Hi, we need a new glove for our air-driven hand trainer: a pneumatic hand rehabilitation glove, smallest child size, right hand. It goes on a weak or limp hand, connects to the pump unit that families already have, and closes and opens all five digits together. Children outgrow them and wear them out, so it sells as a replacement. Expect about 10,000 a year of this size and hand, and it has to be cheap to make.

It should fit hands 120 to 140 mm long and go from straight to nearly a fist: at least 60 degrees at the four finger knuckles and 80 over the rest of each finger. The thumb closes too, without getting trapped. I want at least 1 N of closing push at each fingertip at working pressure, and on opening it should lift 150 g a finger, which is the limp finger and whatever it holds. The pump works at 100 kPa, never goes over 150, and sucks to 70 kPa below the air outside. Its fastest full stroke is one second. It has a single outlet, a barb with a 5 mm crest for 4 mm bore hose, and stands up to 0.9 m away. Keep the glove with its hose under 160 g and anything hard on the wrist under 20 mm thick. Nothing electrical on the hand. It's worn indoors on bare, sweaty skin, half an hour a day for a year, and one carer has to get it onto a half-curled hand in a couple of minutes.

We make components for orthopaedic and sports brands, so we have cutting presses, sewing lines, plastics moulding of several kinds and a toolroom. Outside suppliers do machining, sheet metal, castings, rubber, printed parts and the usual catalogue hose, fasteners and tapes.

**Design reasoning**

The pump settles a lot. It has one outlet, so all five digits share one line and move together. It pushes and sucks, so I want an actuator that air drives both ways. The longest lever in closing is a straight finger: 1 N at the tip, about 90 mm from the knuckle hinge, asks 0.09 N m. In opening, 150 g hangs at the tip fixing, about 68 mm from the same hinge, and asks 0.15 × 9.81 × 0.068 = 0.10 N m.

**Air that works in both directions**

The actuator lies on the back of the finger, over cloth that bends but doesn't stretch. If it lengthens, the finger curls; if it shortens, the finger opens. With its axis 11 mm over 1.5 mm cloth, the lever to the cloth's middle is 11.75 mm. The finger section turns 100 degrees, so it must change length by 1.75 × 11.75 = 20.5 mm.

A plain rubber tube is the simple candidate. At 14 mm mean diameter, with a 1.5 mm wall and a modulus of 1 MPa, stretching it 24% either side of mid-stroke takes 66 mm² × 1 MPa × 0.24 = 16 N. That is all the push that 100 kPa gives on the same diameter. Cords and motors would put electrics on the hand or need a new drive unit. So I use thin-walled plastic bellows: crest 18 mm, root 11 mm, pitch 3.5 mm, wall 0.42 mm. A fold takes about 3.6 N per millimetre, so twelve in a row give up 10 mm for about 3 N.

The mean diameter less the wall is 14.1 mm, which gives 156 mm² and 16 N at 100 kPa. I count on 0.8 of that against a held finger: 0.8 × 15.6 N × 11.75 mm = 0.15 N m. Smaller bellows would suit a child's finger spacing better. With a 14 mm crest, the same fold depth and the axis 2 mm lower, the area falls to 80 mm² and the moment to about 0.06 N m. Even if the folds' spring halves as well, under 0.03 N m is left in the fist, or 0.6 N at the tip. I keep 18 mm and space the three central actuators 22.5 mm apart, fanned by 2 degrees.

One long bellows per digit would have 22 folds with nothing to hold their middle. I split it into a ten-fold knuckle section and a twelve-fold finger section, with an anchor between them. Even these would arch against a held finger, so thread is whipped round the middle root of each and sewn through the strip with crossed legs.

A straight-blown bellows needs a simpler mould, but the finger section would then bend 120 degrees from its moulded shape in the fist. I blow it with 70 degrees of curl, so it bends only 50 either way. The tip anchor stands on a 20 degree wedge, which leaves the cloth resting at 50 degrees, half way to a long finger's fist. The knuckle section is blown with 30 degrees. A glove that rests half curled also suits a half-curled hand.

The material is an LDPE copolymer with 9% vinyl acetate, modulus 100 MPa. Plain LDPE is twice as stiff. I estimate that the folds' spring, stretching and bending together, already takes about 0.07 of the 0.15 N m in the fist, and doubling it would leave almost nothing. The curl calls for suction blow moulding, with the parison's wall programmed thick at the folds and thin at the necks. Whether the buyer's moulding shop does this is still to be asked.

**Joining soft air parts to cloth**

Each digit has three PP clips: a base anchor, a middle anchor and a tip anchor. They are open at one side, so the finished actuator snaps in after the clips are sewn on. The first two have a 10.4 mm mouth for an 11.5 mm cuff. Their feet carry holes and are sewn on like buttons; glue on stretchy, sweaty neoprene would be a gamble.

The cuffs push over barbed PP spigots. A 9.4 mm neck on a 9.9 mm shank is stretched 5%, which seals it, and pressure drives the cuff further home. The inlet takes the air tube, and the connector joins the two bellows inside the middle anchor. With three anchors, an inlet and a connector per digit, that is 25 small mouldings a glove and 250,000 a year, which pays for injection tools easily.

The cloth is die cut. The back panel, strips and pockets are 1.5 mm knit-faced neoprene, with the firm grain along the fingers. The wrist wrap is 2.5 mm with loop pile outside, so strap and flap close on it anywhere. The palm stays open and only the fingertips go into pockets, so nobody has to thread a limp finger down a full sleeve. Each pocket is sewn to its strip only in front of the finger bend, so it doesn't tie the finger bent.

**One line into five**

A chain of catalogue tees would fill the wrist with joints. I mould one ABS splitter, 43 × 9 mm, with five barbs at 8 mm pitch, and weld on a lid that carries the hose barb. The tubes are soft polyurethane, 6 × 3 mm. They kink at R 6, so I bend them no tighter than R 8.5. With a screw beyond each end of the splitter, the box comes to 86 mm. The two ABS shells have 1.2 mm walls, meet at mid-height so that tubes and splitter lie in open notches, and close with two 2.9 × 9.5 mm screws. Hook tape holds the box on a loop patch, so it comes off for service.

The hose is 6.5 × 4 mm and 1.05 m long, with a plain end for the pump. Its barb on the box has a rounded 5.6 mm foot, because a child will tug it: 20 N sideways at 14 mm gives about 17 MPa there, or about twice that at the fillet; ABS yields at about 40.

For speed, a closed digit holds about 15 cm³ at twice atmospheric pressure, or 30 cm³ of free air. Through the narrowest bore, 1.26 mm in the inlet, one second means about 24 m/s and a dynamic head of 0.3 kPa. The hose barb passes all five digits' air through 2.4 mm, at about 33 m/s and 0.7 kPa. Both are small against 100 kPa, as is about 1 kPa of friction in the hose, so the bores won't limit closing. Opening thins the air and roughly triples all three, still little against 70 kPa.

**Sewing first, air last**

Flap patch, binding, back panel and band go onto the wrap, then the strap is threaded through the band. On each open strip the middle and tip anchors are tacked down, and only then does the pocket close it. The strip is sewn to the hand and its base anchor tacked. The actuator, already pressed together, snaps in from the side and gets its ties. The box, screwed shut on the bench round the tubes, is pressed onto its patch, the tubes are pushed into the inlets, and the hose goes on last.

**What it meets and what it doesn't**

Two changes called for below aren't in the model yet: it still has the thumb path that can trap the thumb, and the knuckle bellows with the 18 mm crest and 11 mm root.

- Fit, 120 to 140 mm hands: to be tested on hand forms. The 22.5 mm spacing is wider than a small child's fingers and will spread them a little; by how much has to be worked out.
- Bend: met by calculation on an unloaded hand. The four finger knuckles go to 70 degrees for the 60 asked, and the rest of the finger to 100, or 90 on the little finger, for the 80. Air beats the folds' spring by about 0.06 N m or more at both ends.
- Thumb: it closes, but safety from being trapped is missed. With all joints moving alike it curls ahead of the fingers and stays free, but I estimate only 0.6 mm of clearance, and a lagging thumb will brush a soft pocket. At rest it lies under index and middle finger, so those two could never close alone. Before release the thumb needs a path clear of the fingers, tested with the thumb held back at any point; where its actuator sits and how far it curls have to be worked out for that.
- Closing push, 1 N: met by calculation while knuckle and finger curl together. A straight finger gets 0.15 / 0.09 = 1.7 N. In the fist I estimate 0.06 to 0.08 N m left at the finger section, or 1.3 to 1.7 N over 46 mm. With the knuckle fully bent and the finger held straight it is missed: the knuckle's folds stretch about as far as the finger section's do in the fist, so their spring takes 0.07 of the 0.15 N m too, and 0.08 N m over 90 mm is 0.9 N. The wider knuckle bellows called for below must bring this over 1 N as well. To be measured.
- Lifting 150 g: missed at the knuckle. Suction gives 0.07 × 156 × 11.75 = 128 N mm, and the folds' spring leaves about 0.08 N m of the 0.10 needed. The full load stops somewhat short of straight. The finger section needs 0.04 N m and has 0.128 - 0.07 = 0.06 N m, as straightening bends it as far as the fist does. Before release the knuckle bellows must become wider at crest and root, until suction less the folds' spring, measured on a sample, gives more than 0.10 N m; the size has to be worked out, and it takes room from the neighbouring actuators and from the 2 mm between crest and cloth.
- 150 kPa: to be tested. I expect 13 to 15% strain in the fold walls, and the grade springs back from 15%. I treat this as a proof pressure and never as a working one.
- One-second stroke: the bores allow it both ways; to be tested with the pump.
- Pump connection and distance: met, with 4 mm bore for the 5 mm crest and 1.05 m of hose for 0.9 m.
- Mass: met by estimate. I budget 120 g, and adding up the pieces gives about 140 g of the 160 allowed, before the knuckle bellows grow. To be weighed.
- Hard parts on the wrist: met. The box is 14.9 mm with its hook pad, and the inlet flanges in front of it stand 19 mm over the cloth. The limit is 20 mm, so wider knuckle bellows may raise them by less than 1 mm. At 86 mm the box is wider than a child's wrist and overhangs it. That stays open: if it catches or presses on hand forms, tubes and screws need a narrower layout.
- Nothing electrical: met, with no wire, valve or sensor.
- Bare, sweaty skin: not shown. Neoprene can hold thioureas, which cause allergy; a stock free of them and a way to wash the glove have to be found.
- A year's use: to be tested. At the fastest setting that is up to 330,000 cycles, with about 10 to 12% strain in each fist. The first actuators go on a fatigue rig with their anchors, and the first bellows get sectioned, because wall thickness decides both torque and life. If they crack early or take a set at 150 kPa, the folds must be reshaped for less strain.
- Putting it on in two minutes: to be tested with carers.
- Cost: not costed. The cloth and small mouldings suit a cheap product; the two curled blow moulds are the expensive choice. The 30 tacks and ten ties a glove have to be costed too.

design.py (build123d, millimetres) builds the pieces and their assembly, and ends with product, the parts list, where each made piece names the folder of its shop programs. Its other words: bodies: what moves as one, the first standing still; joins: how the copies of a body hold; joints: a tree, each at 0 in the pose drawn; order: each copy with the way it comes from, and how far; show: about six seconds of the product at work; stands: false if it is held, hung or bolted down; tube: a soft hose that may be pinched shut; slings: cloth or cord fast to two bodies; yearly: how many are made in a year; spec: the ratings, loads, sizes and flows of such a product; drives: what moves each axis; tools: tool points with their payload. Part 1 of 2:

FILE: design.py
"""Pneumatic hand rehabilitation glove, child size XS, right hand."""
import functools
import math
from typing import NamedTuple

from build123d import *

# The glove's origin is the middle of the wrist box; x points to the thumb, -y along the fingers.
LYING_HEIGHT, LYING_PITCH = 39.3, -10
GLOVE = Pos(0, 0, LYING_HEIGHT) * Rot(LYING_PITCH, 0, 0)

# Wrist box: two shells that meet at z = 0
BOX_LENGTH, BOX_REAR, BOX_FRONT, BOX_END_R = 86, 19.5, 20, 17.5
SHELL_HEIGHT, SHELL_EDGE_R, DRAFT = 7.2, 1.8, 1
LEAN = math.tan(math.radians(DRAFT))
WALL = 1.2
RIM_WIDTH, FACE_DEPTH, SEAM_GROOVE = 2.4, 0.6, 0.3
PLAY = 0.1
TONGUE_LENGTH, TONGUE_THICK, TONGUE_HEIGHT = 3, 1.2, 1.5
TONGUES = [(x, BOX_REAR - WALL - TONGUE_THICK / 2) for x in (-24, 24)]
SCREW_X, SCREW_Y = 34.5, 2
SCREW_D, SCREW_LENGTH, SCREW_HEAD_D, SCREW_HEAD_H = 2.9, 9.5, 5.5, 2.4
SCREW_SEAT = -SHELL_HEIGHT + SCREW_HEAD_H + 0.2
COUNTERBORE_D, CLEAR_D, PILOT_D, BOSS_D = 6.2, 3.2, 2.3, 5.8
WINDOW_LENGTH, WINDOW_HEIGHT = 36, 6.4
RIB_X, RIB_THICK, RIB_LENGTH = 20.4, 1, 4
# Where the tubes cross the front wall: x, y, z and heading from -y
PORTS = {"little": (-37, -9.8, -2.2, -26), "ring": (-17, -17.7, 0, -16), "middle": (2, -19.1, 0, 3), "index": (23.5, -16.3, 0, 26), "thumb": (41.3, -3.5, 0, 92)}

# Splitter: a trough with five barbs, shut by the plate that carries the hose barb
SPLITTER_LENGTH, SPLITTER_HEIGHT, SPLITTER_DEPTH, SPLITTER_WALL = 43, 9, 5.5, 1.5
LID_THICK, LID_TONGUE, BARB_PITCH = 1.4, 1.5, 8
# The lid's weld ridge runs all round the splitter's land; the chamfer at the gallery's mouth leads the tongue in and takes the melt
RIDGE_HEIGHT, RIDGE_WIDTH, RIDGE_INSET, MELT_TRAP = 0.4, 0.7, 0.6, 0.4
LID_Y = BOX_REAR - WALL - PLAY
SPLITTER_Y = LID_Y - LID_THICK

# Air lines: soft polyurethane hose 6.5 x 4 and tube 6 x 3, and the barbs that they take
HOSE_D, HOSE_BORE, TUBE_D, TUBE_BORE = 6.5, 4, 6, 3
BARB_D, BARB_CREST, BARB_TIP, BARB_LENGTH, BARB_BORE = 3.5, 4.2, 2.9, 6.5, 1.4  # the tip starts in the tube's bore, the crest opens it by 40%
HOSE_BARB_D, HOSE_BARB_CREST, HOSE_BARB_TIP, HOSE_BARB_LENGTH, HOSE_BARB_BORE = 4.8, 5.6, 3.7, 14, 2.4  # the same for the hose
HOSE_BARB_FOOT, HOSE_BARB_R = 5.6, 0.3  # its shank widens to a rounded foot, against a sideways tug on the hose
BARB_CONE = 3
HOSE_WALL, HOSE_GRIP = (HOSE_D - HOSE_BORE) / 2, 0.25
# The thick-walled tube kinks at R 6, and no bend is tighter than R 8.5: where its first arc ends in the box, and what it passes outside
TUBE_TURNS = {"thumb": [(27, -6.1, 0)], "index": [(13, -7.5, 0)], "little": [(-25, -4.3, -1)]}
TUBE_WAYS = {"thumb": [(58, 1, -9)]}
# The hose's coil on the table: x, y and height
HOSE_COIL = [(-2, 62, 24), (-1, 96, 17.5), (5, 130, 9.5), (21, 161, 5), (47, 182, 3.5), (81, 189, 3.4), (114, 179, 3.4), (137, 156, 3.4),
             (149, 123, 3.4), (144, 91, 3.4), (123, 65, 3.6), (93, 53, 5), (59, 57, 9), (29, 74, 15), (10, 101, 21), (3, 135, 20),
             (13, 167, 14), (38, 189, 8), (70, 199, 4.5), (104, 197, 3.5), (134, 180, 3.4), (155, 154, 3.4), (162, 121, 3.4), (152, 89, 3.5),
             (132, 62, 4.5), (104, 45, 8), (71, 41, 14), (39, 47, 24), (10, 62, 33), (-17, 80, 38)]

# Bellows. Only the copolymer grade of LDPE will do: plain LDPE is twice as stiff, and takes a set.
BELLOWS_GRADE = "LDPE copolymer with 9% vinyl acetate (EVA), blow-moulding grade, flexural modulus 100 MPa, springs back from a strain of 15%"
CREST_D, ROOT_D, PITCH, CREST_R, ROOT_R = 18, 11, 3.5, 0.9, 0.5
BELLOWS_WALL = 0.42  # a fold takes 3.6 N for each mm
KNUCKLE_FOLDS, FINGER_FOLDS = 10, 12
KNUCKLE_BEND, FINGER_BEND = 30, 70
# Thread is whipped round the middle root of each bellows and sewn through the strip, its legs crossed, so that the folds neither arch nor squirm.
# Against a held finger the wall is strained by 7% at working pressure and 13% at the most; in the fist by 10 and 13%
TIE_SPAN, TIE_THICK = 8, 0.6
# A cuff has two rings and a neck, whose bore is trimmed to size. It is pushed over the barbed spigot of inlet or connector, up to the collar.
# Under pressure the bellows' thrust drives it against the collar; only suction pulls at the barb.
CUFF_D, NECK_BORE, NECK_END, RINGS = 11.5, 9.4, 8.4, ((0.7, 2.1), (3.7, 5.9))
GROOVE_D = NECK_BORE + 2 * BELLOWS_WALL
# The shank stretches the neck by 0.5 and the cone the groove between the rings: two seals. The crest snaps into the wide ring, behind the neck
SPIGOT_D, SPIGOT_CREST, SPIGOT_TIP, SPIGOT_LENGTH, SPIGOT_BORE = 9.9, 10.5, 9, 6.2, 7.6
TIP_GROOVE_D, TIP_RING_PITCH, TIP_END = 9, 2.8, 8.1
COLLAR_END = 9.4
FLANGE_D, FLANGE_THICK = 16, 2.6
GUIDE_D, CAGE_WIDTH = 6.3, 6.6  # the tube passes through the flange onto a barb between two cheeks, which pinch it at the crest

# Anchors: C-shaped clips, open towards the little finger
ANCHOR_LENGTH, ANCHOR_WIDTH, SHOULDER = 20, 14.2, 2.6
AXIS_HEIGHT, END_PLAY, ANCHOR_DRAFT = 11, 0.25, 0.8
MOUTH = 10.4
KEY_THICK, WAIST_D = 1.4, 9.9  # a rib in the anchor keys into the waist of inlet or connector
WEB_THICK = 1.1  # the clip stands on two webs, one of them under the bellows' thrust
# Each foot is sewn on like a button, through pairs of holes in tabs that the bellows hide; a tack lifts with 18 N at most
FOOT_THICK, TAB_LENGTH, TAB_WIDTH = 1.2, 6, 11.4
SEW_HOLE_D, SEW_HOLE_SPAN, NEEDLE_ROOM = 1.6, 6, 3.6
STATION = ANCHOR_LENGTH + 2 * END_PLAY
# The tip anchor is a cap with an end wall. Its lip snaps into the groove next to the bellows' last fold.
TIP_ANCHOR_LENGTH, LIP_THICK, LIP_MOUTH = 9, 1.3, 7.6
TIP_TILT = 20  # its foot is a wedge, so that the folds rest half way between the straight and the closed finger
HEEL, TIP_HOLES = 14, (6.6, 11.6)  # from under the last fold back along the cloth
# Suction levers the cap back on its heel, so plate and rails keep their full depth to behind the front tack, and slope down from there
HEEL_THICK, RAIL_HEIGHT, RAIL_WIDTH, HEEL_LAND = 2.2, 3.7, 1.9, 7.6
SILL_HEIGHT = 2.8  # the rail on the open side is lower, so that the folds slide in over it
CELL_R, RAIL_R = 1.5, 1.2  # round the corners where the heel grows from the hollow wedge
HEEL_HOLE_D = 1.9  # the front tack's holes lean with the wedge, and still pass a needle that is square to the cloth

# Cloth. The knit's firm grain runs along the fingers, so that the strips bend and hardly stretch
KNIT_STOCK = "neoprene, faced with smooth knit"
PILE_STOCK = "neoprene, faced outside with unbroken loop pile that hook tape grips"
HOOK_STOCK, LOOP_STOCK = "nylon hook tape", "nylon loop tape"
CLOTH, WRAP_THICK, STRAP_THICK, BAND_THICK, PATCH_THICK = 1.5, 2.5, 1.5, 1, 1
STRIP_WIDTH, STRIP_TIP_R, KNUCKLE_R, JOINT_R, WRAP_R = 22, 7, 9, 5, 5.5
FLARE = 6  # behind the middle anchor, the strips of thumb and little finger narrow to their root
ROOT_LAP = 6  # a finger strip laps under the back panel
WRAP_EDGE, WRAP_LAP = 11, 13  # the wrap ends so far before the base anchor of thumb or little finger; their strips lap under it, past the anchor's front tack
ZIGZAG, WRAP_SEAM = 3.6, 5  # the width of a seam, and how far the one through such a lap lies from the wrap's edge
NOSE_BEND, NOSE_R, NOSE_LAND = 55, 7, 4  # the strip rounds the fingertip
POCKET_R, SLIT_LENGTH, SLIT_WIDTH = 6, 9, 3.5
STRAP_WIDTH, STRAP_Y, STRAP_SKEW, STRAP_PLAY, BAND_X, BAND_SEAM_Y = 28, 4, 3, 0.6, (-9, 39), 3
PATCH_LENGTH, PATCH_WIDTH, TAB_END = 22, 13, 6
FLAP_PATCH, FLAP_PATCH_AT = (28, 20), (129, 3)  # hook tape between the wrap's two flaps shuts it round the wrist
# Low hook tape is stuck under the box, between its screws, and grips loop tape that is sewn on the band: about 80 N in shear and 35 N in lift
BOX_PAD, BOX_PAD_X, LOOP_PATCH, PAD_THICK = (38, 24), 12, (42, 27), 0.5
BINDING_WIDTH, BINDING_THICK = 6, 0.5
THREAD, STITCH = 0.5, 2

# Air supply, in MPa. The pump unit is sold apart; its one line runs hose, splitter, tube, inlet, knuckle bellows,
# connector, finger bellows. Pressure closes the hand and suction opens it. The glove has no wire, valve or sensor.
PRESSURE, MOST_PRESSURE = 0.1, 0.15  # suction goes to 0.07 under the air outside


class Stall(NamedTuple):
    """Sizes along the straight part of a finger strip, from its bend in front of the middle anchor."""
    mouth: float
    slit: float
    nose: float
    depth: float


STALLS = {"long": Stall(-5, 9, 35, 12), "short": Stall(-1, 10, 31, 11)}


class Digit(NamedTuple):
    base: Location  # middle of the inlet's flange; the actuator curls in its own y-z plane
    seat: float  # roll of the base anchor about the actuator, to stand on the cloth
    root: tuple  # the strip's two edges at its seam
    pocket: str
    flexion: tuple  # of the knuckle and the finger, from straight


def stance(x, y, z, yaw=0, pitch=0, roll=0):
    return Pos(x, y, z) * Rot(0, 0, yaw) * Rot(pitch, 0, 0) * Rot(0, roll, 0)


# The fingers are evenly spaced and fan out, so that they stay side by side from open to closed. Empty, all sag alike towards the thumb.
BACK = stance(0, 0, -13.1, pitch=-7.5)
MIDDLE_X, FINGER_PITCH, FAN, SAG = 2, 22.5, 2, -10


def on_back(k, y):
    return Digit(BACK * stance(MIDDLE_X + k * FINGER_PITCH, y, AXIS_HEIGHT, k * FAN, roll=SAG), -SAG, (-STRIP_WIDTH / 2, STRIP_WIDTH / 2), "long", (70, 100))


DIGITS = {
    "index": on_back(1, -44), "middle": on_back(0, -51), "ring": on_back(-1, -45),
    "little": Digit(stance(-40.5, -24, -4.4, -5, -12, SAG), -17, (-5, 9), "short", (70, 90)),
    # The thumb curls square to the fingers and ahead of them, so that they close round it
    "thumb": Digit(stance(67.5, -9, -19.5, 4, 11, 91), -11, (-6, 9), "short", (75, 80)),
}


# ---------------------------------------------------------------- the skeleton of a digit
def along(length, bend, s):
    """The place s along a bellows that starts at the origin towards -y and curls down; straight before and after its folds."""
    r, folds = length / math.radians(bend), min(max(s, 0), length)
    return Pos(0, 0, -r) * Rot(bend * folds / length, 0, 0) * Pos(0, folds - s, r)


KNUCKLE_LENGTH, FINGER_LENGTH = KNUCKLE_FOLDS * PITCH, FINGER_FOLDS * PITCH
TO_FINGER = Pos(0, -STATION, 0)
TO_TIP = TO_FINGER * along(FINGER_LENGTH, FINGER_BEND, FINGER_LENGTH)
TO_CLOTH = Pos(0, 0, -AXIS_HEIGHT)
TO_TIP_FOOT = Rot(-TIP_TILT, 0, 0) * TO_CLOTH
STALL_BEND = FINGER_BEND - TIP_TILT


def seat_of(d):
    return d.base * Pos(0, -FLANGE_THICK / 2, 0) * Rot(0, d.seat, 0)


def knuckle_of(d):
    return d.base * Pos(0, -FLANGE_THICK / 2, 0) * TO_FINGER


def middle_of(d, part=1.0):
    return knuckle_of(d) * along(KNUCKLE_LENGTH, KNUCKLE_BEND, part * KNUCKLE_LENGTH)


# ---------------------------------------------------------------- flat cloth, laid over flats and rolls
class Fold(NamedTuple):
    """A roll in a flat pattern: it is crossed towards heading, begins at start, and turns the outer face by angle on radius."""
    heading: float
    start: float
    angle: float
    radius: float

    @property
    def width(self):
        return math.radians(self.angle) * self.radius

    @property
    def frame(self):
        return Rot(0, 0, self.heading) * Pos(self.start, 0, 0)

    def past(self, u, v):
        return u * math.cos(math.radians(self.heading)) + v * math.sin(math.radians(self.heading)) - self.start

    def turn(self, s):
        s = min(s, self.width)
        return self.frame * Pos(0, 0, -self.radius) * Rot(0, math.degrees(s / self.radius), 0) * Pos(-s, 0, self.radius) * self.frame.inverse()


def folds_onto(place, *facets):
    """The folds that lead cloth from its place onto one facet after another; a facet is a place and the radius of the roll before it."""
    folds = []
    for facet, radius in facets:
        target = Plane(place.inverse() * facet)
        n = target.z_dir
        angle = math.acos(n.Z)
        folds.append(Fold(math.degrees(math.atan2(n.Y, n.X)), n.dot(target.origin) / math.sin(angle) - radius * math.tan(angle / 2), math.degrees(angle), radius))
        place = place * folds[-1].turn(math.inf)
    return folds


class Drape(NamedTuple):
    """How a pattern lies: the place of the part that stays flat, and a run of folds to each side of it."""
    place: Location
    runs: list

    def at(self, u, v):
        place = self.place
        for run in self.runs:
            for fold in run:
                if fold.past(u, v) <= 0:
                    break
                place = place * fold.turn(fold.past(u, v))
        return place * Pos(u, v, 0)

    def point(self, u, v, up=0.0):
        return (self.at(u, v) * Pos(0, 0, up)).position

    def on_pattern(self, point, run=0, folds=0):
        """Where a point of the flat after so many folds of a run lies in the pattern."""
        place = self.place
        for fold in self.runs[run][:folds]:
            place = place * fold.turn(math.inf)
        p = (place.inverse() * Pos(point)).position
        return p.X, p.Y


def rounded_path(corners, closed=True):
    """Lines and arcs through corners (u, v) or (u, v, radius)."""
    points, ends, edges = [Vector(*c[:2]) for c in corners], [], []
    for k, (p, corner) in enumerate(zip(points, corners)):
        if len(corner) < 3 or not closed and k in (0, len(points) - 1):
            ends.append((p, None, p))
            continue
        a, b = (points[k - 1] - p).normalized(), (points[(k + 1) % len(points)] - p).normalized()
        half = math.radians(a.get_angle(b)) / 2
        reach = corner[2] / math.tan(half)
        ends.append((p + a * reach, p + (a + b).normalized() * (corner[2] / math.sin(half) - corner[2]), p + b * reach))
    for k, (first, middle, last) in enumerate(ends):
        if middle is not None:
            edges.append(Edge.make_three_point_arc(first, middle, last))
        following = ends[(k + 1) % len(ends)][0]
        if (closed or k < len(ends) - 1) and (following - last).length > 1e-6:
            edges.append(Edge.make_line(last, following))
    return Wire(edges)


def pattern_of(corners, *holes):
    return Face(rounded_path(corners), list(holes))


def lens(u, v, length, width, angle=0):
    return Wire.make_ellipse(length / 2, width / 2, Plane(Pos(u, v) * Rot(0, 0, angle)))


def rolled(pattern, fold, place, thick):
    """The stretch of a pattern that lies in one roll, lofted through its sections."""
    flat = pattern.moved(fold.frame.inverse())
    box = flat.bounding_box()
    first, last = max(box.min.X + 0.02, 0), min(box.max.X - 0.02, fold.width)
    steps = [first]
    for s in sorted(v.X for v in flat.outer_wire().vertices()):
        if steps[-1] + 0.3 < s < last - 0.3:
            steps.append(s)

    def section(s):
        ruling = flat.outer_wire().intersect(Edge.make_line((s, -500), (s, 500)))
        across = [v.Y for shape in ruling for v in shape.vertices()]
        frame = place * fold.turn(s) * fold.frame
        return Wire.make_polygon([(frame * Pos(s, y, z)).position for y, z in ((min(across), 0), (max(across), 0), (max(across), -thick), (min(across), -thick))])

    return [Solid.make_loft([section(a + (b - a) * k / 6) for k in range(7)]) for a, b in zip(steps, steps[1:] + [last])]


def draped(pattern, drape, thick):
    """A cloth piece as it lies: its flats extruded, its rolls lofted."""
    def beyond(fold, s):
        return Face.make_rect(1000, 1000).moved(fold.frame * Pos(s + 500, 0))

    def flats(faces, place):
        return [Solid.extrude(face, (0, 0, -thick)).moved(place) for face in faces]

    def split(faces, tool):
        common = [f.intersect(tool) for f in faces]
        return [g for f in faces for rest in f.cut(tool).faces() for g in [rest]], [g for c in common if c for shape in c for g in shape.faces()]

    middle, solids = [pattern], []
    for run in drape.runs:
        middle, rest = split(middle, beyond(run[0], 0))
        place = drape.place
        for fold, following in zip(run, [*run[1:], None]):
            if not rest:
                break
            solids += rolled(pattern, fold, place, thick)
            place = place * fold.turn(math.inf)
            flat = split(rest, beyond(fold, fold.width))[1]
            flat, rest = split(flat, beyond(following, 0)) if following else (flat, [])
            solids += flats(flat, place)
    solids += flats(middle, drape.place)
    return solids[0].fuse(*solids[1:], tol=1e-4)


# The back of the hand, its two sides and the flaps under the wrist
WEB = BACK * stance(43, -52, 0, -5, 0, 27)
PALM = stance(20, -20, -35.5, pitch=6, roll=5) * Rot(0, 180, 0)
LITTLE_WALL = stance(-40, -21, -21, -13, 0, -106)
LITTLE_SIDE, THUMB_SIDE = (seat_of(DIGITS[name]) * TO_CLOTH for name in ("little", "thumb"))
OVERLAP = Pos(0, 0, WRAP_THICK + PATCH_THICK)
HAND = Drape(BACK, [folds_onto(BACK, (WEB, WRAP_R), (THUMB_SIDE, WRAP_R), (PALM, WRAP_R)),
                    folds_onto(BACK, (LITTLE_SIDE, WRAP_R), (LITTLE_WALL, WRAP_R), (PALM * OVERLAP, WRAP_R))])


# A strip bends once in front of the middle anchor and runs straight from there to the fingertip
JOINT = folds_onto(TO_CLOTH, (TO_TIP * TO_TIP_FOOT, JOINT_R))[0]
JOINT_REACH = JOINT_R * math.tan(math.radians(STALL_BEND / 2))
TO_STALL = TO_CLOTH * Pos(0, -JOINT.start - JOINT_REACH, 0) * Rot(STALL_BEND, 0, 0)


def stall_drape(kind):
    """The strip from the middle anchor on, and the place of its tip in the pattern."""
    nose = Fold(-90, JOINT.start + JOINT.width - JOINT_REACH + STALLS[kind].nose, NOSE_BEND, NOSE_R)
    return Drape(TO_CLOTH, [[JOINT, nose]]), -nose.start - nose.width - NOSE_LAND


def on_panel(d):
    return d.pocket == "long"


def lap_of(d):
    """The face of a strip's root, under the back panel or the wrap."""
    return seat_of(d) * TO_CLOTH * Pos(0, 0, -(CLOTH if on_panel(d) else WRAP_THICK))


def strip_drape(d):
    """The strip lies flat under the middle anchor, and rolls back onto the hand."""
    return Drape(TO_CLOTH, [*stall_drape(d.pocket)[0].runs, folds_onto(TO_CLOTH, (middle_of(d).inverse() * lap_of(d), KNUCKLE_R))])


def strip_root(d, lap):
    """The two ends of a line square across a strip, so far under the edge of panel or wrap, in its pattern."""
    drape = strip_drape(d)
    fold = drape.runs[1][0]
    if on_panel(d):
        edge = max((fold.width - fold.past(u, 0)) / math.sin(math.radians(fold.heading)) for u in d.root)
    else:
        edge = drape.on_pattern((middle_of(d).inverse() * lap_of(d) * Pos(0, -STATION - WRAP_EDGE, 0)).position, 1, 1)[1]
    return [(u, edge + lap) for u in d.root]


def round_tip(kind):
    return [(side * STRIP_WIDTH / 2, stall_drape(kind)[1], STRIP_TIP_R) for side in (-1, 1)]


def edge_over(name, run=0, folds=0):
    """Where the edge of panel or wrap crosses a strip, in the pattern of the hand."""
    d = DIGITS[name]
    roll = strip_drape(d).runs[1][0]
    return [HAND.on_pattern((middle_of(d) * TO_CLOTH * roll.turn(math.inf) * Pos(*corner)).position, run, folds) for corner in strip_root(d, 0)]


def hand_outlines():
    """The back panel, the wrap and the knuckle seam that joins them. The seam bows forward, 6 mm clear of the rear tack of the middle finger's anchor."""
    index, middle, ring = (edge_over(name) for name in ("index", "middle", "ring"))
    little, thumb = edge_over("little", 1, 1), edge_over("thumb", 0, 2)
    seam = [little[1], (-28, -51, 6), (-22, -49, 6), (-13, -49, 6), (-4, -55, 6), (8, -55, 6), (17, -50, 6), (46, -52.5), thumb[0]]
    free_edge = [thumb[1], (87, -38, 12), (105, -56, 7), (115, -36, 30), (128, -23, 30), (152, -9, 12), (148, 28, 12), (106, 18, 60), (54, 12, 60), (10, 3, 120),
                 (-28, 13, 40), (-50, 28, 40), (-88, 38, 30), (-110, 25, 14), (-104, 1, 20), (-80, -19, 60), (-68, -38, 20), little[0]]
    web = [(61, -55, 10), (59, -68, 20), (53, -82, 20), (41, -91, 3)]
    panel = [*seam, *web, index[1], index[0], middle[1], middle[0], ring[1], ring[0]]
    return panel, [*seam, *free_edge], seam, free_edge


PANEL_OUTLINE, WRAP_OUTLINE, KNUCKLE_SEAM, FREE_EDGE = hand_outlines()
WEB_SLIT, WEB_SEAM = (46.5, -79.5, 20), [(40.5, -81), (40, -76.5, 2), (50, -73.5, 3), (52.5, -78.5)]

# The strap runs through the band under the box, round both sides of the wrap and onto its flaps
BAND_FACE = stance(0, STRAP_Y, -SHELL_HEIGHT - 2 * PAD_THICK, STRAP_SKEW)
BAND_R = BAND_THICK + (STRAP_THICK + STRAP_PLAY) / 2
BAND = Drape(BAND_FACE, [[Fold(heading, STRAP_WIDTH / 2, 180, BAND_R)] for heading in (90, -90)])
STRAP_FACE = BAND_FACE * Pos(0, 0, -BAND_THICK - PLAY / 2)
OVER_WRAP = Pos(0, 0, STRAP_THICK + PATCH_THICK)
STRAP = Drape(STRAP_FACE, [folds_onto(STRAP_FACE, *[(facet * OVER_WRAP, WRAP_R + OVER_WRAP.position.Z) for facet in side])
                           for side in ((stance(57.5, -8, -20, 9, 0, 79), PALM), (LITTLE_SIDE, LITTLE_WALL, PALM * OVERLAP))])
STRAP_ENDS = (-93, 119)
FLAP = HAND.at(*FLAP_PATCH_AT)
PAD = BAND_FACE * Pos(BOX_PAD_X, 0, 0)
BAND_TACK = BACK * stance(0, -7, -WRAP_THICK, STRAP_SKEW) * Rot(180, 0, 0)  # a second zigzag holds the band on the wrap
BAND_JOINT = BAND_FACE * Pos(0, BAND_SEAM_Y, -2 * BAND_R) * Rot(180, 0, 0)
TABS = [STRAP.at(end - math.copysign(TAB_END + PATCH_LENGTH / 2, end), 0) for end in STRAP_ENDS]


def pocket_lie(kind):
    """A pocket is a straight sleeve, sewn to the straight part of its strip and as long as that: nothing in it stretches as the finger opens.
    Its belly runs on past the sewn walls as a loose tongue."""
    stall, (strip, end) = STALLS[kind], stall_drape(kind)
    deepest, tip = (TO_STALL * Pos(0, -JOINT_REACH, -CLOTH - stall.depth)).position, strip.point(0, end + THREAD, -CLOTH)
    place = Location(Plane(deepest, x_dir=(-1, 0, 0), z_dir=(tip - deepest).cross(Vector(-1, 0, 0)))) * Pos(0, 0, CLOTH)
    belly = STRIP_WIDTH / 2 - POCKET_R

    def on_wall(s):
        p = (place.inverse() * TO_STALL * Pos(0, -s, -CLOTH)).position
        return belly + POCKET_R * math.pi / 2 - p.Z - POCKET_R, p.Y

    rim, apex = on_wall(JOINT_REACH), on_wall(stall.nose + (NOSE_R - CLOTH) * math.tan(math.radians(NOSE_BEND / 2)))
    nose = -(tip - deepest).length
    half = [(belly + POCKET_R * (math.pi / 2 - 1) + CLOTH, nose, 5), (*apex, NOSE_R - CLOTH), rim, (belly + 5, JOINT_REACH - stall.mouth, 6)]
    drape = Drape(place, [[Fold(heading, belly, 90, POCKET_R)] for heading in (0, 180)])
    return drape, half + [(-c[0], *c[1:]) for c in half[::-1]], JOINT_REACH - stall.slit


# Each cloth piece: its flat pattern, how it lies, its thickness
def strip_cloth(name):
    d = DIGITS[name]
    root = strip_root(d, ROOT_LAP if on_panel(d) else WRAP_LAP)
    flare = [[] if on_panel(d) else [(side * STRIP_WIDTH / 2, FLARE, 10), (*edge, 10)] for side, edge in zip((-1, 1), strip_root(d, 0))]
    return pattern_of([root[0], *flare[0][::-1], *round_tip(d.pocket), *flare[1], root[1]]), strip_drape(d), CLOTH


def pocket_cloth(kind):
    drape, corners, slit = pocket_lie(kind)
    return pattern_of(corners, lens(0, slit, SLIT_LENGTH, SLIT_WIDTH)), drape, CLOTH


def panel_cloth():
    return pattern_of(PANEL_OUTLINE, lens(*WEB_SLIT[:2], SLIT_LENGTH, SLIT_WIDTH, WEB_SLIT[2])), Drape(BACK, HAND.runs[:1]), CLOTH


def wrap_cloth():
    return pattern_of(WRAP_OUTLINE), HAND, WRAP_THICK


def strap_cloth():
    half = STRAP_WIDTH / 2
    return pattern_of([(STRAP_ENDS[u], v * half, half - 1) for u, v in ((0, -1), (1, -1), (1, 1), (0, 1))]), STRAP, STRAP_THICK


def band_cloth():
    half = STRAP_WIDTH + BAND.runs[0][0].width - PLAY
    return pattern_of([(BAND_X[u], v * half - BAND_SEAM_Y) for u, v in ((0, -1), (1, -1), (1, 1), (0, 1))]), BAND, BAND_THICK


def cloth_piece(pattern, drape, thick):
    with BuildPart() as piece:
        add(draped(pattern, drape, thick))
    return piece.part


def make_back_panel():
    return cloth_piece(*panel_cloth())


def make_wrist_wrap():
    return cloth_piece(*wrap_cloth())


def make_strip(name):
    return cloth_piece(*strip_cloth(name))


def make_pocket(kind):
    return cloth_piece(*pocket_cloth(kind))


def make_strap():
    return cloth_piece(*strap_cloth())


def make_band():
    return cloth_piece(*band_cloth())


def tape(length, width, thick):
    with BuildPart() as patch:
        with BuildSketch():
            RectangleRounded(length, width, 1)
        extrude(amount=thick)
    return patch.part


def make_hook_patch():
    """Under each end of the strap; it grips the pile of the wrap."""
    return tape(PATCH_LENGTH, PATCH_WIDTH, PATCH_THICK)


def make_flap_patch():
    """Sewn inside the wrap's outer flap; it grips the pile of the inner one."""
    return tape(*FLAP_PATCH, PATCH_THICK)


def make_box_pad():
    return tape(*BOX_PAD, PAD_THICK)


def make_loop_patch():
    """Sewn on the smooth band, for the box pad to grip"""
    return tape(*LOOP_PATCH, PAD_THICK)


# ---------------------------------------------------------------- tape and thread
def stations(path, step):
    """Points at even steps along a path in a pattern, each with the direction to its left."""
    count = round(path.length / step)
    return [(path.position_at(k / count), Vector(0, 0, 1).cross(path.tangent_at(k / count))) for k in range(count + 1)]


def make_binding():
    """Stretch tape, folded over the free edge of the wrap."""
    out, inner = BINDING_THICK, -WRAP_THICK
    shape = [(-out, out), (BINDING_WIDTH, out), (BINDING_WIDTH, 0), (0, 0), (0, inner), (BINDING_WIDTH, inner), (BINDING_WIDTH, inner - out), (-out, inner - out)]
    path = rounded_path(FREE_EDGE, closed=False)
    marks = stations(path, 2)[5:-3]
    rings = [[HAND.point(*tuple(p + left * a)[:2], up) for a, up in shape] for p, left in marks]
    for k in (0, -1):
        p, left = marks[k]
        rings[k] = [(HAND.at(p.X, p.Y) * Pos(left * a + Vector(0, 0, up))).position for a, up in shape]
    with BuildPart() as binding:
        add(Solid.make_loft([Wire.make_polygon(ring) for ring in rings]))
    return binding.part


def thread_through(places):
    """Sewing thread from stitch to stitch: each place has its x along the seam and its z out of the cloth."""
    rings = [[(place * Pos(0, y, z)).position for y, z in ((-THREAD, 0), (THREAD, 0), (0, THREAD))] for place in places]
    sides = [Face.make_surface_from_curves(Edge.make_line(a[k], b[k]), Edge.make_line(a[k - 1], b[k - 1])) for a, b in zip(rings, rings[1:]) for k in range(3)]
    with BuildPart() as thread:
        add(Solid(Shell(sides + [Face(Wire.make_polygon(ring)) for ring in (rings[0], rings[-1])])), clean=False)
    return thread.part


def zigzag(drape, corners, width, step):
    """A zigzag seam on the face of the cloth, along a path in its pattern."""
    places = []
    for k, (p, left) in enumerate(stations(rounded_path(corners, closed=False), step)):
        stitch = p + left * (width / 2 * (-1) ** k)
        places.append(drape.at(stitch.X, stitch.Y) * Rot(0, 0, math.degrees(math.atan2(left.Y, left.X)) - 90) * Pos(0, 0, -THREAD / 4))
    return thread_through(places)


def make_knuckle_seam():
    return zigzag(HAND, [(*corner[:2], 6) for corner in KNUCKLE_SEAM], ZIGZAG, STITCH)


def make_web_seam():
    """Round the back of the slit in the web between thumb and index finger."""
    return zigzag(HAND, WEB_SEAM, 1.8, STITCH / 2)


def make_binding_seam():
    """A row of stitches along the inner edge of the binding."""
    places = []
    for k, (p, left) in enumerate(stations(rounded_path(FREE_EDGE, closed=False), STITCH)[6:-4]):
        stitch = p + left * (BINDING_WIDTH - 1.5)
        places.append(HAND.at(stitch.X, stitch.Y) * Rot(0, 0, math.degrees(math.atan2(left.Y, left.X)) - 90) * Pos(0, 0, BINDING_THICK - THREAD * (0.4 + 0.6 * (k % 2))))
    return thread_through(places)


def make_band_seam():
    return zigzag(Drape(Pos(), []), [(x - math.copysign(1, x), 0) for x in BAND_X], ZIGZAG, STITCH)


def make_root_seam(name):
    """Through the back panel or the wrap and the lap of a strip, seen from the base anchor's seat"""
    d = DIGITS[name]
    ends = [(seat_of(d).inverse() * middle_of(d) * strip_drape(d).at(u - math.copysign(2, u), v)).position for u, v in strip_root(d, ROOT_LAP / 2 if on_panel(d) else WRAP_SEAM)]
    return zigzag(Drape(TO_CLOTH, []), [(p.X, p.Y) for p in ends], ZIGZAG, STITCH if on_panel(d) else STITCH * 0.75)


def overedge(drape, corners, depth):
    """Sewn round an edge of the cloth, along a path in its pattern, and so far down."""
    places = []
    for k, (p, left) in enumerate(stations(rounded_path(corners, closed=False), STITCH / 2)):
        edge = drape.at(p.X, p.Y) * Rot(0, 0, math.degrees(math.atan2(left.Y, left.X)) - 90)
        places.append(edge * Pos(0, THREAD / 4, -depth * (k % 2)) * Rot(90, 0, 0))
    return thread_through(places)


def make_overedge_seam(kind):
    """Round the strip's tip, through the strip and the pocket's rim."""
    mouth = -JOINT.start - JOINT.width
    return overedge(stall_drape(kind)[0], [(-STRIP_WIDTH / 2, mouth), *round_tip(kind), (STRIP_WIDTH / 2, mouth)], 2.6)


EDGE_LENGTH = FLARE + JOINT.start
EDGES = {name: TO_CLOTH * Pos(0, FLARE - EDGE_LENGTH / 2, 0) * Rot(0, 0, turn) for name, turn in (("index", 180), ("ring", 0), ("thumb", 180))}


def make_edge_seam():
    """The same stitch runs on along the glove's four outer edges."""
    return overedge(Drape(Pos(), []), [(-STRIP_WIDTH / 2, way * EDGE_LENGTH / 2) for way in (1, -1)], CLOTH)


def make_rolled_edge_seam():
    """On the little finger it follows the strip into its knuckle roll."""
    return overedge(strip_drape(DIGITS["little"]), [(-STRIP_WIDTH / 2, FLARE - 2), (-STRIP_WIDTH / 2, -JOINT.start)], CLOTH)


# Where the tacks lie, seen from their anchor
TACKS = [TO_CLOTH * Pos(0, -STATION / 2 + side * (ANCHOR_LENGTH / 2 + NEEDLE_ROOM), 0) for side in (1, -1)]
TIP_TACKS = [TO_TIP_FOOT * Pos(0, back, 0) for back in TIP_HOLES]


def make_bar_tack(foot=FOOT_THICK):
    """Twelve stitches through a pair of holes in a tab and through the cloth under it; drawn as far as the cloth's face"""
    with BuildPart() as tack:
        with BuildSketch(Plane.XZ):
            Rectangle(SEW_HOLE_SPAN + THREAD, foot + THREAD / 2, align=(Align.CENTER, Align.MIN))
            Rectangle(SEW_HOLE_SPAN - THREAD, foot - THREAD / 4, align=(Align.CENTER, Align.MIN), mode=Mode.SUBTRACT)
        extrude(amount=THREAD * 0.8, both=True)
    return tack.part


def make_box_stitch(length, width):
    with BuildPart() as stitch:
        with BuildSketch():
            RectangleRounded(length, width, 1)
            RectangleRounded(length - 2 * THREAD, width - 2 * THREAD, 1 - THREAD, mode=Mode.SUBTRACT)
        extrude(amount=THREAD / 2)
    return stitch.part


def knuckle_tie_of(d):
    return middle_of(d, 0.5) * Rot(0, d.seat, 0)


TO_FINGER_TIE = TO_FINGER * along(FINGER_LENGTH, FINGER_BEND, FINGER_LENGTH / 2)


def make_fold_tie(place, cloth):
    """Six turns of thread round the root at a place, and their crossed legs; drawn as far as the face of the cloth"""
    cloth, ring = Plane(place.inverse() * cloth), ROOT_D / 2 + PLAY / 2
    foot = Vector(TIE_SPAN / 2, cloth.origin.dot(cloth.z_dir) / cloth.z_dir.Z)
    middle = ring + TIE_THICK / 2
    off = foot.normalized().rotate(Axis.Z, -math.degrees(math.acos(middle / foot.length))) * middle
    with BuildPart() as tie:
        with BuildSketch(Plane.XZ):
            with Locations((off + foot) / 2):
                Rectangle((foot - off).length, TIE_THICK - PLAY, rotation=math.degrees(math.atan2(foot.Y - off.Y, foot.X - off.X)))
            mirror(about=Plane.YZ)
            Circle(ring + TIE_THICK)
            Circle(ring, mode=Mode.SUBTRACT)
        extrude(amount=THREAD / 2, both=True)
    return tie.part


# ---------------------------------------------------------------- actuators
HALF_WALL = BELLOWS_WALL / 2


def fold_corners(folds):
    """Corners (distance, radius, rounding) of the wall's middle line through the folds, and where an end flank comes down to a diameter."""
    root, crest = ROOT_R + HALF_WALL, CREST_R - HALF_WALL
    low, high = ROOT_D / 2 + ROOT_R, CREST_D / 2 - CREST_R
    flank = math.atan2(PITCH / 2, high - low) - math.asin((root + crest) / math.hypot(PITCH / 2, high - low))
    low, high = low - root / math.sin(flank), high + crest / math.sin(flank)
    corners = [(k * PITCH / 2, *((high, crest) if k % 2 else (low, root))) for k in range(1, 2 * folds)]
    return corners, lambda d: (-(d / 2 - HALF_WALL - low) * math.tan(flank), d / 2 - HALF_WALL)


def ring_corners(s, groove_d):
    """One side of a ring, rising from a groove at s from the folds."""
    return [(s, groove_d / 2 - HALF_WALL), (s + 0.2, CUFF_D / 2 - HALF_WALL)]


def groove_corners(s):
    """The other side, falling to a groove at s."""
    return [(s - 0.2, CUFF_D / 2 - HALF_WALL), (s, GROOVE_D / 2 - HALF_WALL)]


def cuff_corners(end):
    return [*[corner for rise, fall in RINGS for corner in (*ring_corners(rise, GROOVE_D), *groove_corners(fall))], (end, GROOVE_D / 2 - HALF_WALL)]


def tip_corners():
    first = END_PLAY + LIP_THICK + PLAY + HALF_WALL
    second = first + TIP_RING_PITCH
    return [*ring_corners(first, TIP_GROOVE_D), *groove_corners(second - 0.9), *ring_corners(second, GROOVE_D), (TIP_END - HALF_WALL, CUFF_D / 2 - HALF_WALL)]


def bellows_body(folds, bend, closed, side):
    """All inside a bellows' outer (side 1) or inner (side -1) skin, lofted through circles. The inner one runs out through the necks."""
    length = folds * PITCH
    corners, foot = fold_corners(folds)
    cuff = [(s, r, 0.3) for s, r in (foot(GROOVE_D), *cuff_corners(NECK_END + (side < 0)))]
    *tip, cap = [foot(TIP_GROOVE_D), *tip_corners()]
    tip = [*[(s, r, 0.3) for s, r in tip], (*cap, 0.8), (cap[0], 0)]
    line = rounded_path([*[(-s, *c) for s, *c in cuff[::-1]], *corners, *[(length + s, *c) for s, *c in (tip if closed else cuff)]], closed=False).order_edges()

    def circle(edge, part):
        p, out = edge @ part, Vector(0, 0, side * HALF_WALL).cross(edge % part)
        return Wire.make_circle(p.Y + out.Y, Plane(along(length, bend, p.X) * Pos(0, -out.X, 0) * Rot(90, 0, 0)))

    runs = [[circle(edge, k / steps) for k in range(steps + 1)] for edge in (line[:-1] if closed else line) for steps in [1 if edge.geom_type == GeomType.LINE else 4]]
    skin = [face for run in runs for face in Shell.make_loft(run, ruled=len(run) == 2).faces()]
    with BuildPart() as body:
        add(Solid(Shell([*skin, Face(runs[0][0]), Face(runs[-1][-1])])).fix(), clean=False)
    return body.part


def bellows_ends(folds, bend, closed):
    """The end faces of the first neck and of the second neck or the tip, looking out."""
    far = along(folds * PITCH, bend, folds * PITCH + (TIP_END if closed else NECK_END))
    return [Plane(Pos(0, NECK_END, 0) * Rot(-90, 0, 0)), Plane(far * Rot(90, 0, 0))]


@functools.cache
def make_bellows(folds, bend, closed):
    with BuildPart() as bellows:
        add(bellows_body(folds, bend, closed, 1), clean=False)
        add(bellows_body(folds, bend, closed, -1), mode=Mode.SUBTRACT, clean=False)
    return bellows.part


def make_knuckle_bellows():
    return make_bellows(KNUCKLE_FOLDS, KNUCKLE_BEND, False)


def make_finger_bellows():
    return make_bellows(FINGER_FOLDS, FINGER_BEND, True)


def barb_rows(d, crest, tip, length):
    """(distance from the root, radius) of a tube barb."""
    return [(0, d / 2), (length - BARB_CONE - 0.2, d / 2), (length - BARB_CONE, crest / 2), (length, tip / 2)]


def round_section(rows):
    """Half of a piece that is round about y, from its corners (y, radius)."""
    return Face(Wire.make_polygon([(r, y, 0) for y, r in rows]))


# Inlet and connector lie in their anchor as the cuffs do: y runs back from the folds of the bellows in front
SPIGOT_END = NECK_END - SPIGOT_LENGTH
SPIGOT = [*[(NECK_END - s, r) for s, r in barb_rows(SPIGOT_D, SPIGOT_CREST, SPIGOT_TIP, SPIGOT_LENGTH)[::-1]],
          (NECK_END, CUFF_D / 2), (COLLAR_END, CUFF_D / 2), (COLLAR_END, WAIST_D / 2)]


def spigot_room(*bore):
    """The bore through a spigot, and what lies behind it."""
    with BuildPart() as room:
        revolve(round_section([(SPIGOT_END, 0), (SPIGOT_END, SPIGOT_BORE / 2), *bore, (bore[-1][0], 0)]), Axis.Y)
    return room.part


INLET_FACE = STATION + FLANGE_THICK
NIPPLE_TIP = STATION - 2 * PLAY
NIPPLE_ROOT = NIPPLE_TIP - BARB_LENGTH


def inlet_rooms():
    """The spigot's bore up to the barb, and the guide in the flange with the barb's own bore."""
    meet = (NIPPLE_ROOT - 1.5, BARB_BORE / 2)
    with BuildPart() as guide:
        revolve(round_section([(meet[0], 0), (meet[0], BARB_BORE / 2 - 0.07), (NIPPLE_TIP, BARB_BORE / 2), (NIPPLE_TIP, GUIDE_D / 2), (INLET_FACE - 0.5, GUIDE_D / 2),
                               (INLET_FACE, GUIDE_D / 2 + 0.5), (INLET_FACE, 0)]), Axis.Y)
    return spigot_room((meet[0] - 0.6, SPIGOT_BORE / 2 - 0.1), (meet[0], SPIGOT_BORE / 2 - 0.7)), guide.part


def make_inlet():
    """The flange of an actuator. Its spigot takes the first cuff; windows above and below the barb show the tube home."""
    body = [*SPIGOT, *[(STATION - s, r) for s, r in SPIGOT[:-3:-1]], (STATION, CUFF_D / 2), (STATION + 0.1, FLANGE_D / 2), (INLET_FACE - 0.8, FLANGE_D / 2), (INLET_FACE, GUIDE_D / 2 + 0.5)]
    barb = [(NIPPLE_ROOT + s, r) for s, r in barb_rows(BARB_D, BARB_CREST, BARB_TIP, BARB_LENGTH)]
    with BuildPart() as inlet:
        revolve(round_section([(SPIGOT_END, 0), *body, (INLET_FACE, 0)]), Axis.Y)
        fillet(inlet.edges().filter_by(GeomType.CIRCLE).group_by(SortBy.RADIUS)[-1], 0.7)
        with BuildSketch():
            with Locations((0, (NIPPLE_ROOT + NIPPLE_TIP) / 2)):
                Rectangle(CAGE_WIDTH, BARB_LENGTH)
        extrude(amount=CUFF_D / 2 + PLAY, both=True, taper=-DRAFT, mode=Mode.SUBTRACT)
        revolve(round_section([(NIPPLE_ROOT - 1, 0), (NIPPLE_ROOT - 1, BARB_D / 2), *barb[1:], (NIPPLE_TIP, 0)]), Axis.Y)
        add(inlet_rooms(), mode=Mode.SUBTRACT)
    return inlet.part


def connector_rooms():
    room = spigot_room((STATION / 2, SPIGOT_BORE / 2 - 0.08))
    return room, mirror(room, Plane.XZ.offset(-STATION / 2))

def make_connector():
    """A collar with a spigot at each end: it joins the two bellows inside the middle anchor, and lets the air through.
    A nest with the curl of both bellows clocks them while they are pressed on."""
    rooms = connector_rooms()
    with BuildPart() as connector:
        revolve(round_section([(SPIGOT_END, 0), *SPIGOT, *[(STATION - s, r) for s, r in SPIGOT[::-1]], (STATION - SPIGOT_END, 0)]), Axis.Y)
        add(rooms, mode=Mode.SUBTRACT)
    return connector.part


def anchor_section(flat_top):
    half, foot, seat, under = ANCHOR_WIDTH / 2, FOOT_THICK - AXIS_HEIGHT, CUFF_D / 2, -AXIS_HEIGHT - 1
    jaw = [(-4.6, half, 1.5), (-6, MOUTH / 2 + 0.5, 0.4), (-3.6, MOUTH / 2), (0, MOUTH / 2)]
    flat = [(half, half - SHOULDER, 4), (half - SHOULDER, half, 2), *jaw]
    barrel = [(half, half, half - PLAY), (-2.3, half, half), (-5, MOUTH / 2 + 0.4, 0.3), *jaw[2:]]
    stand = [(0, -half, 0.6), (0, foot, 0.6), (-half, foot), (-half, under)]
    with BuildSketch() as section:
        add(pattern_of([(half, under), *(flat if flat_top else barrel), *[(x, -y, *radius) for x, y, *radius in jaw[::-1]], *stand]))
        Circle(seat, mode=Mode.SUBTRACT)
    return section.sketch


def anchor_cell():
    """The hollow between the two webs."""
    half, foot = ANCHOR_WIDTH / 2, FOOT_THICK - AXIS_HEIGHT
    back = half - WEB_THICK
    return pattern_of([(WEB_THICK, foot, 0.5), (back, foot, 0.5), (back, -3.8, 0.4), (3, -6.5, 3), (WEB_THICK, -half, 0.5)])


def sew_holes(tacks, d=SEW_HOLE_D, foot=FOOT_THICK):
    """The pairs of holes that the tacks go through; they lie along the draw of the mould's slide."""
    with BuildPart() as holes:
        with Locations(*[(tack * Pos(side * SEW_HOLE_SPAN / 2, 0, foot / 2)).position for tack in tacks for side in (-1, 1)]):
            Cylinder(d / 2, 2 * foot)
    return holes.part


def make_anchor(flat_top=False):
    """At the base of an actuator its back is round. It lies from y = 0 to -y about the bellows' axis, and is drafted both ways from its middle."""
    middle = Plane.XZ.offset(STATION / 2)
    with BuildPart() as anchor:
        extrude(middle * anchor_section(flat_top), ANCHOR_LENGTH / 2, both=True, taper=ANCHOR_DRAFT)
        with BuildSketch(middle):
            add(anchor_cell())
        extrude(amount=ANCHOR_LENGTH / 2, both=True, taper=-ANCHOR_DRAFT, mode=Mode.SUBTRACT)
        with BuildSketch(middle):
            Circle(CUFF_D / 2 + 0.5)
            Circle(WAIST_D / 2 + PLAY / 2, mode=Mode.SUBTRACT)
            split(bisect_by=Plane.YZ)
        extrude(amount=KEY_THICK / 2, both=True, taper=DRAFT)
        with BuildSketch(middle):
            with Locations((0, -AXIS_HEIGHT)):
                Rectangle(TAB_WIDTH, 2 * FOOT_THICK + 3 * PLAY)
        extrude(amount=ANCHOR_LENGTH / 2 + TAB_LENGTH, both=True, taper=ANCHOR_DRAFT)
        split(bisect_by=Plane(TO_CLOTH))
        add(sew_holes(TACKS), mode=Mode.SUBTRACT)
    return anchor.part


def make_middle_anchor():
    return make_anchor(flat_top=True)


LIP_FACE = Plane.XZ.offset(END_PLAY + LIP_THICK)


def tip_pocket():
    """The room for the bellows' tip, between lip and end wall; open towards the little finger."""
    with BuildPart() as pocket:
        with BuildSketch(LIP_FACE):
            Circle(CUFF_D / 2 + PLAY)
            with Locations((-ANCHOR_WIDTH, 0)):
                Trapezoid(CUFF_D + 2 * PLAY + 2 * ANCHOR_WIDTH * LEAN, ANCHOR_WIDTH, 90 - DRAFT, rotation=-90, align=(Align.CENTER, Align.MIN))
        extrude(amount=TIP_ANCHOR_LENGTH - LIP_THICK)
        split(bisect_by=Plane(Pos(0, -TIP_END - PLAY, 0) * Rot(0, 0, DRAFT) * Rot(-90, 0, 0)))
    return pocket.part


def tip_cell():
    """Cores the wedge out from below"""
    with BuildPart() as cell:
        with BuildSketch(Plane.XY.offset(-CUFF_D / 2 - PLAY - WEB_THICK)):
            with Locations((0, -END_PLAY - LIP_THICK)):
                RectangleRounded(ANCHOR_WIDTH - 2 * RAIL_WIDTH, TIP_END - END_PLAY - LIP_THICK - 0.2, CELL_R, align=(Align.CENTER, Align.MAX))
        extrude(amount=-AXIS_HEIGHT, taper=-DRAFT)
    return cell.part


def heel_holes():
    return sew_holes(TIP_TACKS[:1], HEEL_HOLE_D, HEEL_THICK) + sew_holes(TIP_TACKS[1:])


def make_tip_anchor():
    """A cap over the bellows' tip, on a wedge whose heel is sewn on behind it."""
    half, under, throat = ANCHOR_WIDTH / 2, -2 * AXIS_HEIGHT, LIP_MOUTH / 2
    outline = pattern_of([(half, under), (half, half - SHOULDER, 4), (half - SHOULDER, half, 2), (-half, half, 1), (-half, under)])
    keyhole = pattern_of([(0, throat), (-3, throat), (-half - 1, CUFF_D / 2), (-half - 1, -CUFF_D / 2), (-3, -throat), (0, -throat)])
    foot, cell, pocket = Plane(TO_TIP_FOOT), tip_cell(), tip_pocket()
    side = Plane(foot.origin, x_dir=foot.y_dir, z_dir=foot.x_dir)
    with BuildPart() as anchor:
        extrude(LIP_FACE * outline, TIP_ANCHOR_LENGTH - LIP_THICK, dir=LIP_FACE.z_dir, taper=ANCHOR_DRAFT)
        extrude(LIP_FACE * outline, LIP_THICK, dir=-LIP_FACE.z_dir, taper=ANCHOR_DRAFT)
        with BuildSketch(LIP_FACE):
            Circle(TIP_GROOVE_D / 2 + PLAY / 2)
            add(keyhole)
        extrude(amount=-LIP_THICK, mode=Mode.SUBTRACT)
        with BuildSketch(side):  # the heel, with a rail along each edge
            Polygon((0, 0), (HEEL, 0), (HEEL, FOOT_THICK), (HEEL_LAND, RAIL_HEIGHT), (0, RAIL_HEIGHT), align=None)
        heel = extrude(amount=half, both=True, mode=Mode.PRIVATE)
        with BuildSketch(foot):
            Trapezoid(2 * half - 0.4, HEEL, 90 - DRAFT, align=(Align.CENTER, Align.MIN))
        heel &= extrude(amount=AXIS_HEIGHT, mode=Mode.PRIVATE)
        with BuildSketch(foot.offset(SILL_HEIGHT)):
            Rectangle(half, HEEL, align=(Align.MAX, Align.MIN))
        heel -= extrude(amount=AXIS_HEIGHT, mode=Mode.PRIVATE)
        with BuildSketch(foot.offset(FOOT_THICK)):
            Trapezoid(2 * (half - RAIL_WIDTH), HEEL, 90 + DRAFT, align=(Align.CENTER, Align.MIN))
        add(heel - extrude(amount=AXIS_HEIGHT, mode=Mode.PRIVATE))
        with BuildSketch(side):  # the pad under the front tack
            Polygon((0, 0), (TIP_HOLES[1] - SEW_HOLE_D, 0), (TIP_HOLES[1] - SEW_HOLE_D, FOOT_THICK), (HEEL_LAND, HEEL_THICK), (0, HEEL_THICK), align=None)
        extrude(amount=half - RAIL_WIDTH / 2, both=True)
        rail_top = anchor.faces().filter_by(foot).sort_by(Axis(foot.origin, foot.z_dir))[-1]
        fillet(rail_top.edges().sort_by(Axis.Y)[0], RAIL_R)
        split(bisect_by=foot)
        add([pocket, cell, heel_holes()], mode=Mode.SUBTRACT)
    return anchor.part


# ---------------------------------------------------------------- wrist box
def box_outline(inset=0.0, z=0.0):
    """Straight at the rear, bowed at the front, round at both ends."""
    x, y = BOX_LENGTH / 2 - BOX_END_R, BOX_REAR - BOX_END_R
    drop = BOX_FRONT + y
    bow = (x ** 2 + drop ** 2 - BOX_END_R ** 2) / (2 * (drop - BOX_END_R))
    r, way = BOX_END_R - inset, Vector(x, drop - bow).normalized()
    meet = Vector(x, y) + way * r
    with BuildSketch(Plane.XY.offset(z)) as outline:
        with BuildLine():
            Line((x, y + r), (-x, y + r))
            ThreePointArc((-x, y + r), (-x - r, y), (-meet.X, meet.Y))
            ThreePointArc((-meet.X, meet.Y), (0, inset - BOX_FRONT), meet)
            ThreePointArc(meet, (x + r, y), (x, y + r))
        make_face()
    return outline.sketch


def port_of(name):
    x, y, z, heading = PORTS[name]
    return stance(x, y, z, heading)


def box_openings():
    """Notches for the five tubes, and the window of the splitter's plate; all open towards the seam."""
    with BuildPart() as openings:
        for name in PORTS:
            drop = -PORTS[name][2]
            with BuildSketch(Plane(port_of(name) * Rot(90, 0, 0))):
                with Locations((0, drop / 2)):
                    SlotOverall(TUBE_D + 0.6 + drop, TUBE_D + 0.6, rotation=90) if drop else Circle(TUBE_D / 2 + 0.3)
            extrude(amount=5, both=True)
        with BuildSketch(Plane.XZ.offset(-BOX_REAR)):
            SlotOverall(WINDOW_LENGTH + 2 * PLAY, WINDOW_HEIGHT + 2 * PLAY)
        extrude(amount=WALL + 1.2, both=True)
    return openings.part


SCREWS = [(x, SCREW_Y) for x in (-SCREW_X, SCREW_X)]
RIBS = [(x, SPLITTER_Y - SPLITTER_DEPTH - PLAY - RIB_LENGTH / 2) for x in (-RIB_X, RIB_X)]


def shell_outside(way):
    """The outer body of the top (way 1) or the base (way -1)."""
    with BuildPart() as shell:
        loft([box_outline(), box_outline(SHELL_HEIGHT * LEAN, way * SHELL_HEIGHT)], ruled=True)
        fillet(shell.edges().group_by(Axis.Z)[-1 if way > 0 else 0], SHELL_EDGE_R)
        if way > 0:
            extrude(box_outline(RIM_WIDTH, SHELL_HEIGHT - FACE_DEPTH), FACE_DEPTH, mode=Mode.SUBTRACT)
        else:
            with Locations(*[(x, y, -SHELL_HEIGHT) for x, y in SCREWS]):
                Cone(COUNTERBORE_D / 2 + 0.05, COUNTERBORE_D / 2, SHELL_HEIGHT + SCREW_SEAT, align=(Align.CENTER, Align.CENTER, Align.MIN), mode=Mode.SUBTRACT)
    return shell.part


def shell_room(way, depth):
    with BuildPart() as room:
        loft([box_outline(WALL), box_outline(WALL + depth * LEAN, way * depth)], ruled=True)
        fillet(room.edges().group_by(Axis.Z)[-1 if way > 0 else 0], 0.6)
    return room.part


def make_box_top():
    ceiling = SHELL_HEIGHT - FACE_DEPTH - WALL
    boss_end = SCREW_SEAT + WALL
    with BuildPart() as top:
        add(shell_outside(1))
        add(shell_room(1, ceiling), mode=Mode.SUBTRACT)
        extrude(box_outline(-1) - box_outline(SEAM_GROOVE), SEAM_GROOVE, dir=(0, 0, 1), mode=Mode.SUBTRACT)
        with BuildSketch(Plane.XY.offset(ceiling)):  # screw bosses
            with Locations(*SCREWS):
                Circle(BOSS_D / 2)
        extrude(amount=boss_end - ceiling, taper=DRAFT / 2)
        with BuildSketch(Plane.XY.offset(boss_end)):
            with Locations(*SCREWS):
                Circle(PILOT_D / 2 + 0.04)
        extrude(amount=SCREW_SEAT + SCREW_LENGTH + 0.6 - boss_end, taper=DRAFT / 2, mode=Mode.SUBTRACT)
        with BuildSketch(Plane.XY.offset(ceiling)):  # ribs that hold the splitter against the rear wall
            with Locations(*RIBS):
                Rectangle(RIB_THICK, RIB_LENGTH)
        extrude(amount=1 - ceiling, taper=DRAFT / 2)
        add(box_openings(), mode=Mode.SUBTRACT)
    return top.part


def make_box_base():
    floor = WALL - SHELL_HEIGHT
    with BuildPart() as base:
        add(shell_outside(-1))
        add(shell_room(-1, -floor), mode=Mode.SUBTRACT)
        with BuildSketch(Plane.XY.offset(floor)):  # bosses round the screw heads
            with Locations(*SCREWS):
                Circle(COUNTERBORE_D / 2 + 1.3)
        extrude(amount=SCREW_SEAT + WALL - floor, taper=DRAFT)
        add(shell_outside(-1), mode=Mode.INTERSECT)
        with BuildSketch(Plane.XY.offset(floor)):  # ribs that hold the splitter
            with Locations(*RIBS):
                Rectangle(RIB_THICK, RIB_LENGTH)
        extrude(amount=-1 - floor, taper=DRAFT / 2)
        with BuildSketch(Plane.XY.offset(floor)):  # tongues that locate the top
            with Locations(*TONGUES):
                Rectangle(TONGUE_LENGTH, TONGUE_THICK)
        extrude(amount=TONGUE_HEIGHT - floor, taper=DRAFT / 2)
        with Locations(*[(x, y, 0) for x, y in SCREWS]):
            Hole(CLEAR_D / 2, SHELL_HEIGHT)
        add(box_openings(), mode=Mode.SUBTRACT)
    return base.part


BARBS = dict(zip(PORTS, [k * BARB_PITCH for k in range(-2, 3)]))
BARB_ROOT = SPLITTER_Y - SPLITTER_DEPTH
WELD_FACE = Plane.XZ.offset(-SPLITTER_Y)


def splitter_outline(inset=0.0):
    return SlotOverall(SPLITTER_LENGTH - 2 * inset, SPLITTER_HEIGHT - 2 * inset, mode=Mode.PRIVATE)


def roof(y, way):
    """All that lies beyond a face at y, towards way; the face leans back above and below z = 0, for draft."""
    lean = way * SPLITTER_HEIGHT * 1.5 * LEAN
    with BuildPart() as beyond:
        with BuildSketch(Plane.YZ):
            Polygon((y - lean, -SPLITTER_HEIGHT), (y, 0), (y - lean, SPLITTER_HEIGHT), (y + way, SPLITTER_HEIGHT), (y + way, -SPLITTER_HEIGHT), align=None)
        extrude(amount=SPLITTER_LENGTH, both=True)
    return beyond.part


def splitter_room():
    """The gallery and the five bores that leave it."""
    with BuildPart() as room:
        with BuildSketch(WELD_FACE):
            add(splitter_outline(SPLITTER_WALL))
        extrude(amount=SPLITTER_DEPTH - SPLITTER_WALL, taper=DRAFT)
        with BuildSketch(WELD_FACE):
            add(splitter_outline(SPLITTER_WALL - MELT_TRAP))
        extrude(amount=MELT_TRAP + PLAY, taper=45)
        with BuildSketch(Plane.XZ.offset(-BARB_ROOT - SPLITTER_WALL - PLAY)):
            with Locations(*[(x, 0) for x in BARBS.values()]):
                Circle(BARB_BORE / 2 + 0.08)
        extrude(amount=SPLITTER_WALL + PLAY + BARB_LENGTH, taper=DRAFT / 2)
    return room.part


def make_splitter():
    rows = [(BARB_ROOT - s, r) for s, r in barb_rows(BARB_D, BARB_CREST, BARB_TIP, BARB_LENGTH)]
    with BuildPart() as body:
        with BuildSketch(WELD_FACE):
            SlotOverall(SPLITTER_LENGTH, SPLITTER_HEIGHT)
        extrude(amount=SPLITTER_DEPTH)
        add(roof(BARB_ROOT, -1), mode=Mode.SUBTRACT)
        barb = revolve(round_section([(BARB_ROOT + 1, 0), (BARB_ROOT + 1, BARB_D / 2), *rows[1:], (BARB_ROOT - BARB_LENGTH, 0)]), Axis.Y, mode=Mode.PRIVATE)
        with Locations(*[(x, 0, 0) for x in BARBS.values()]):
            add(barb)
        add(splitter_room(), mode=Mode.SUBTRACT)
    return body.part
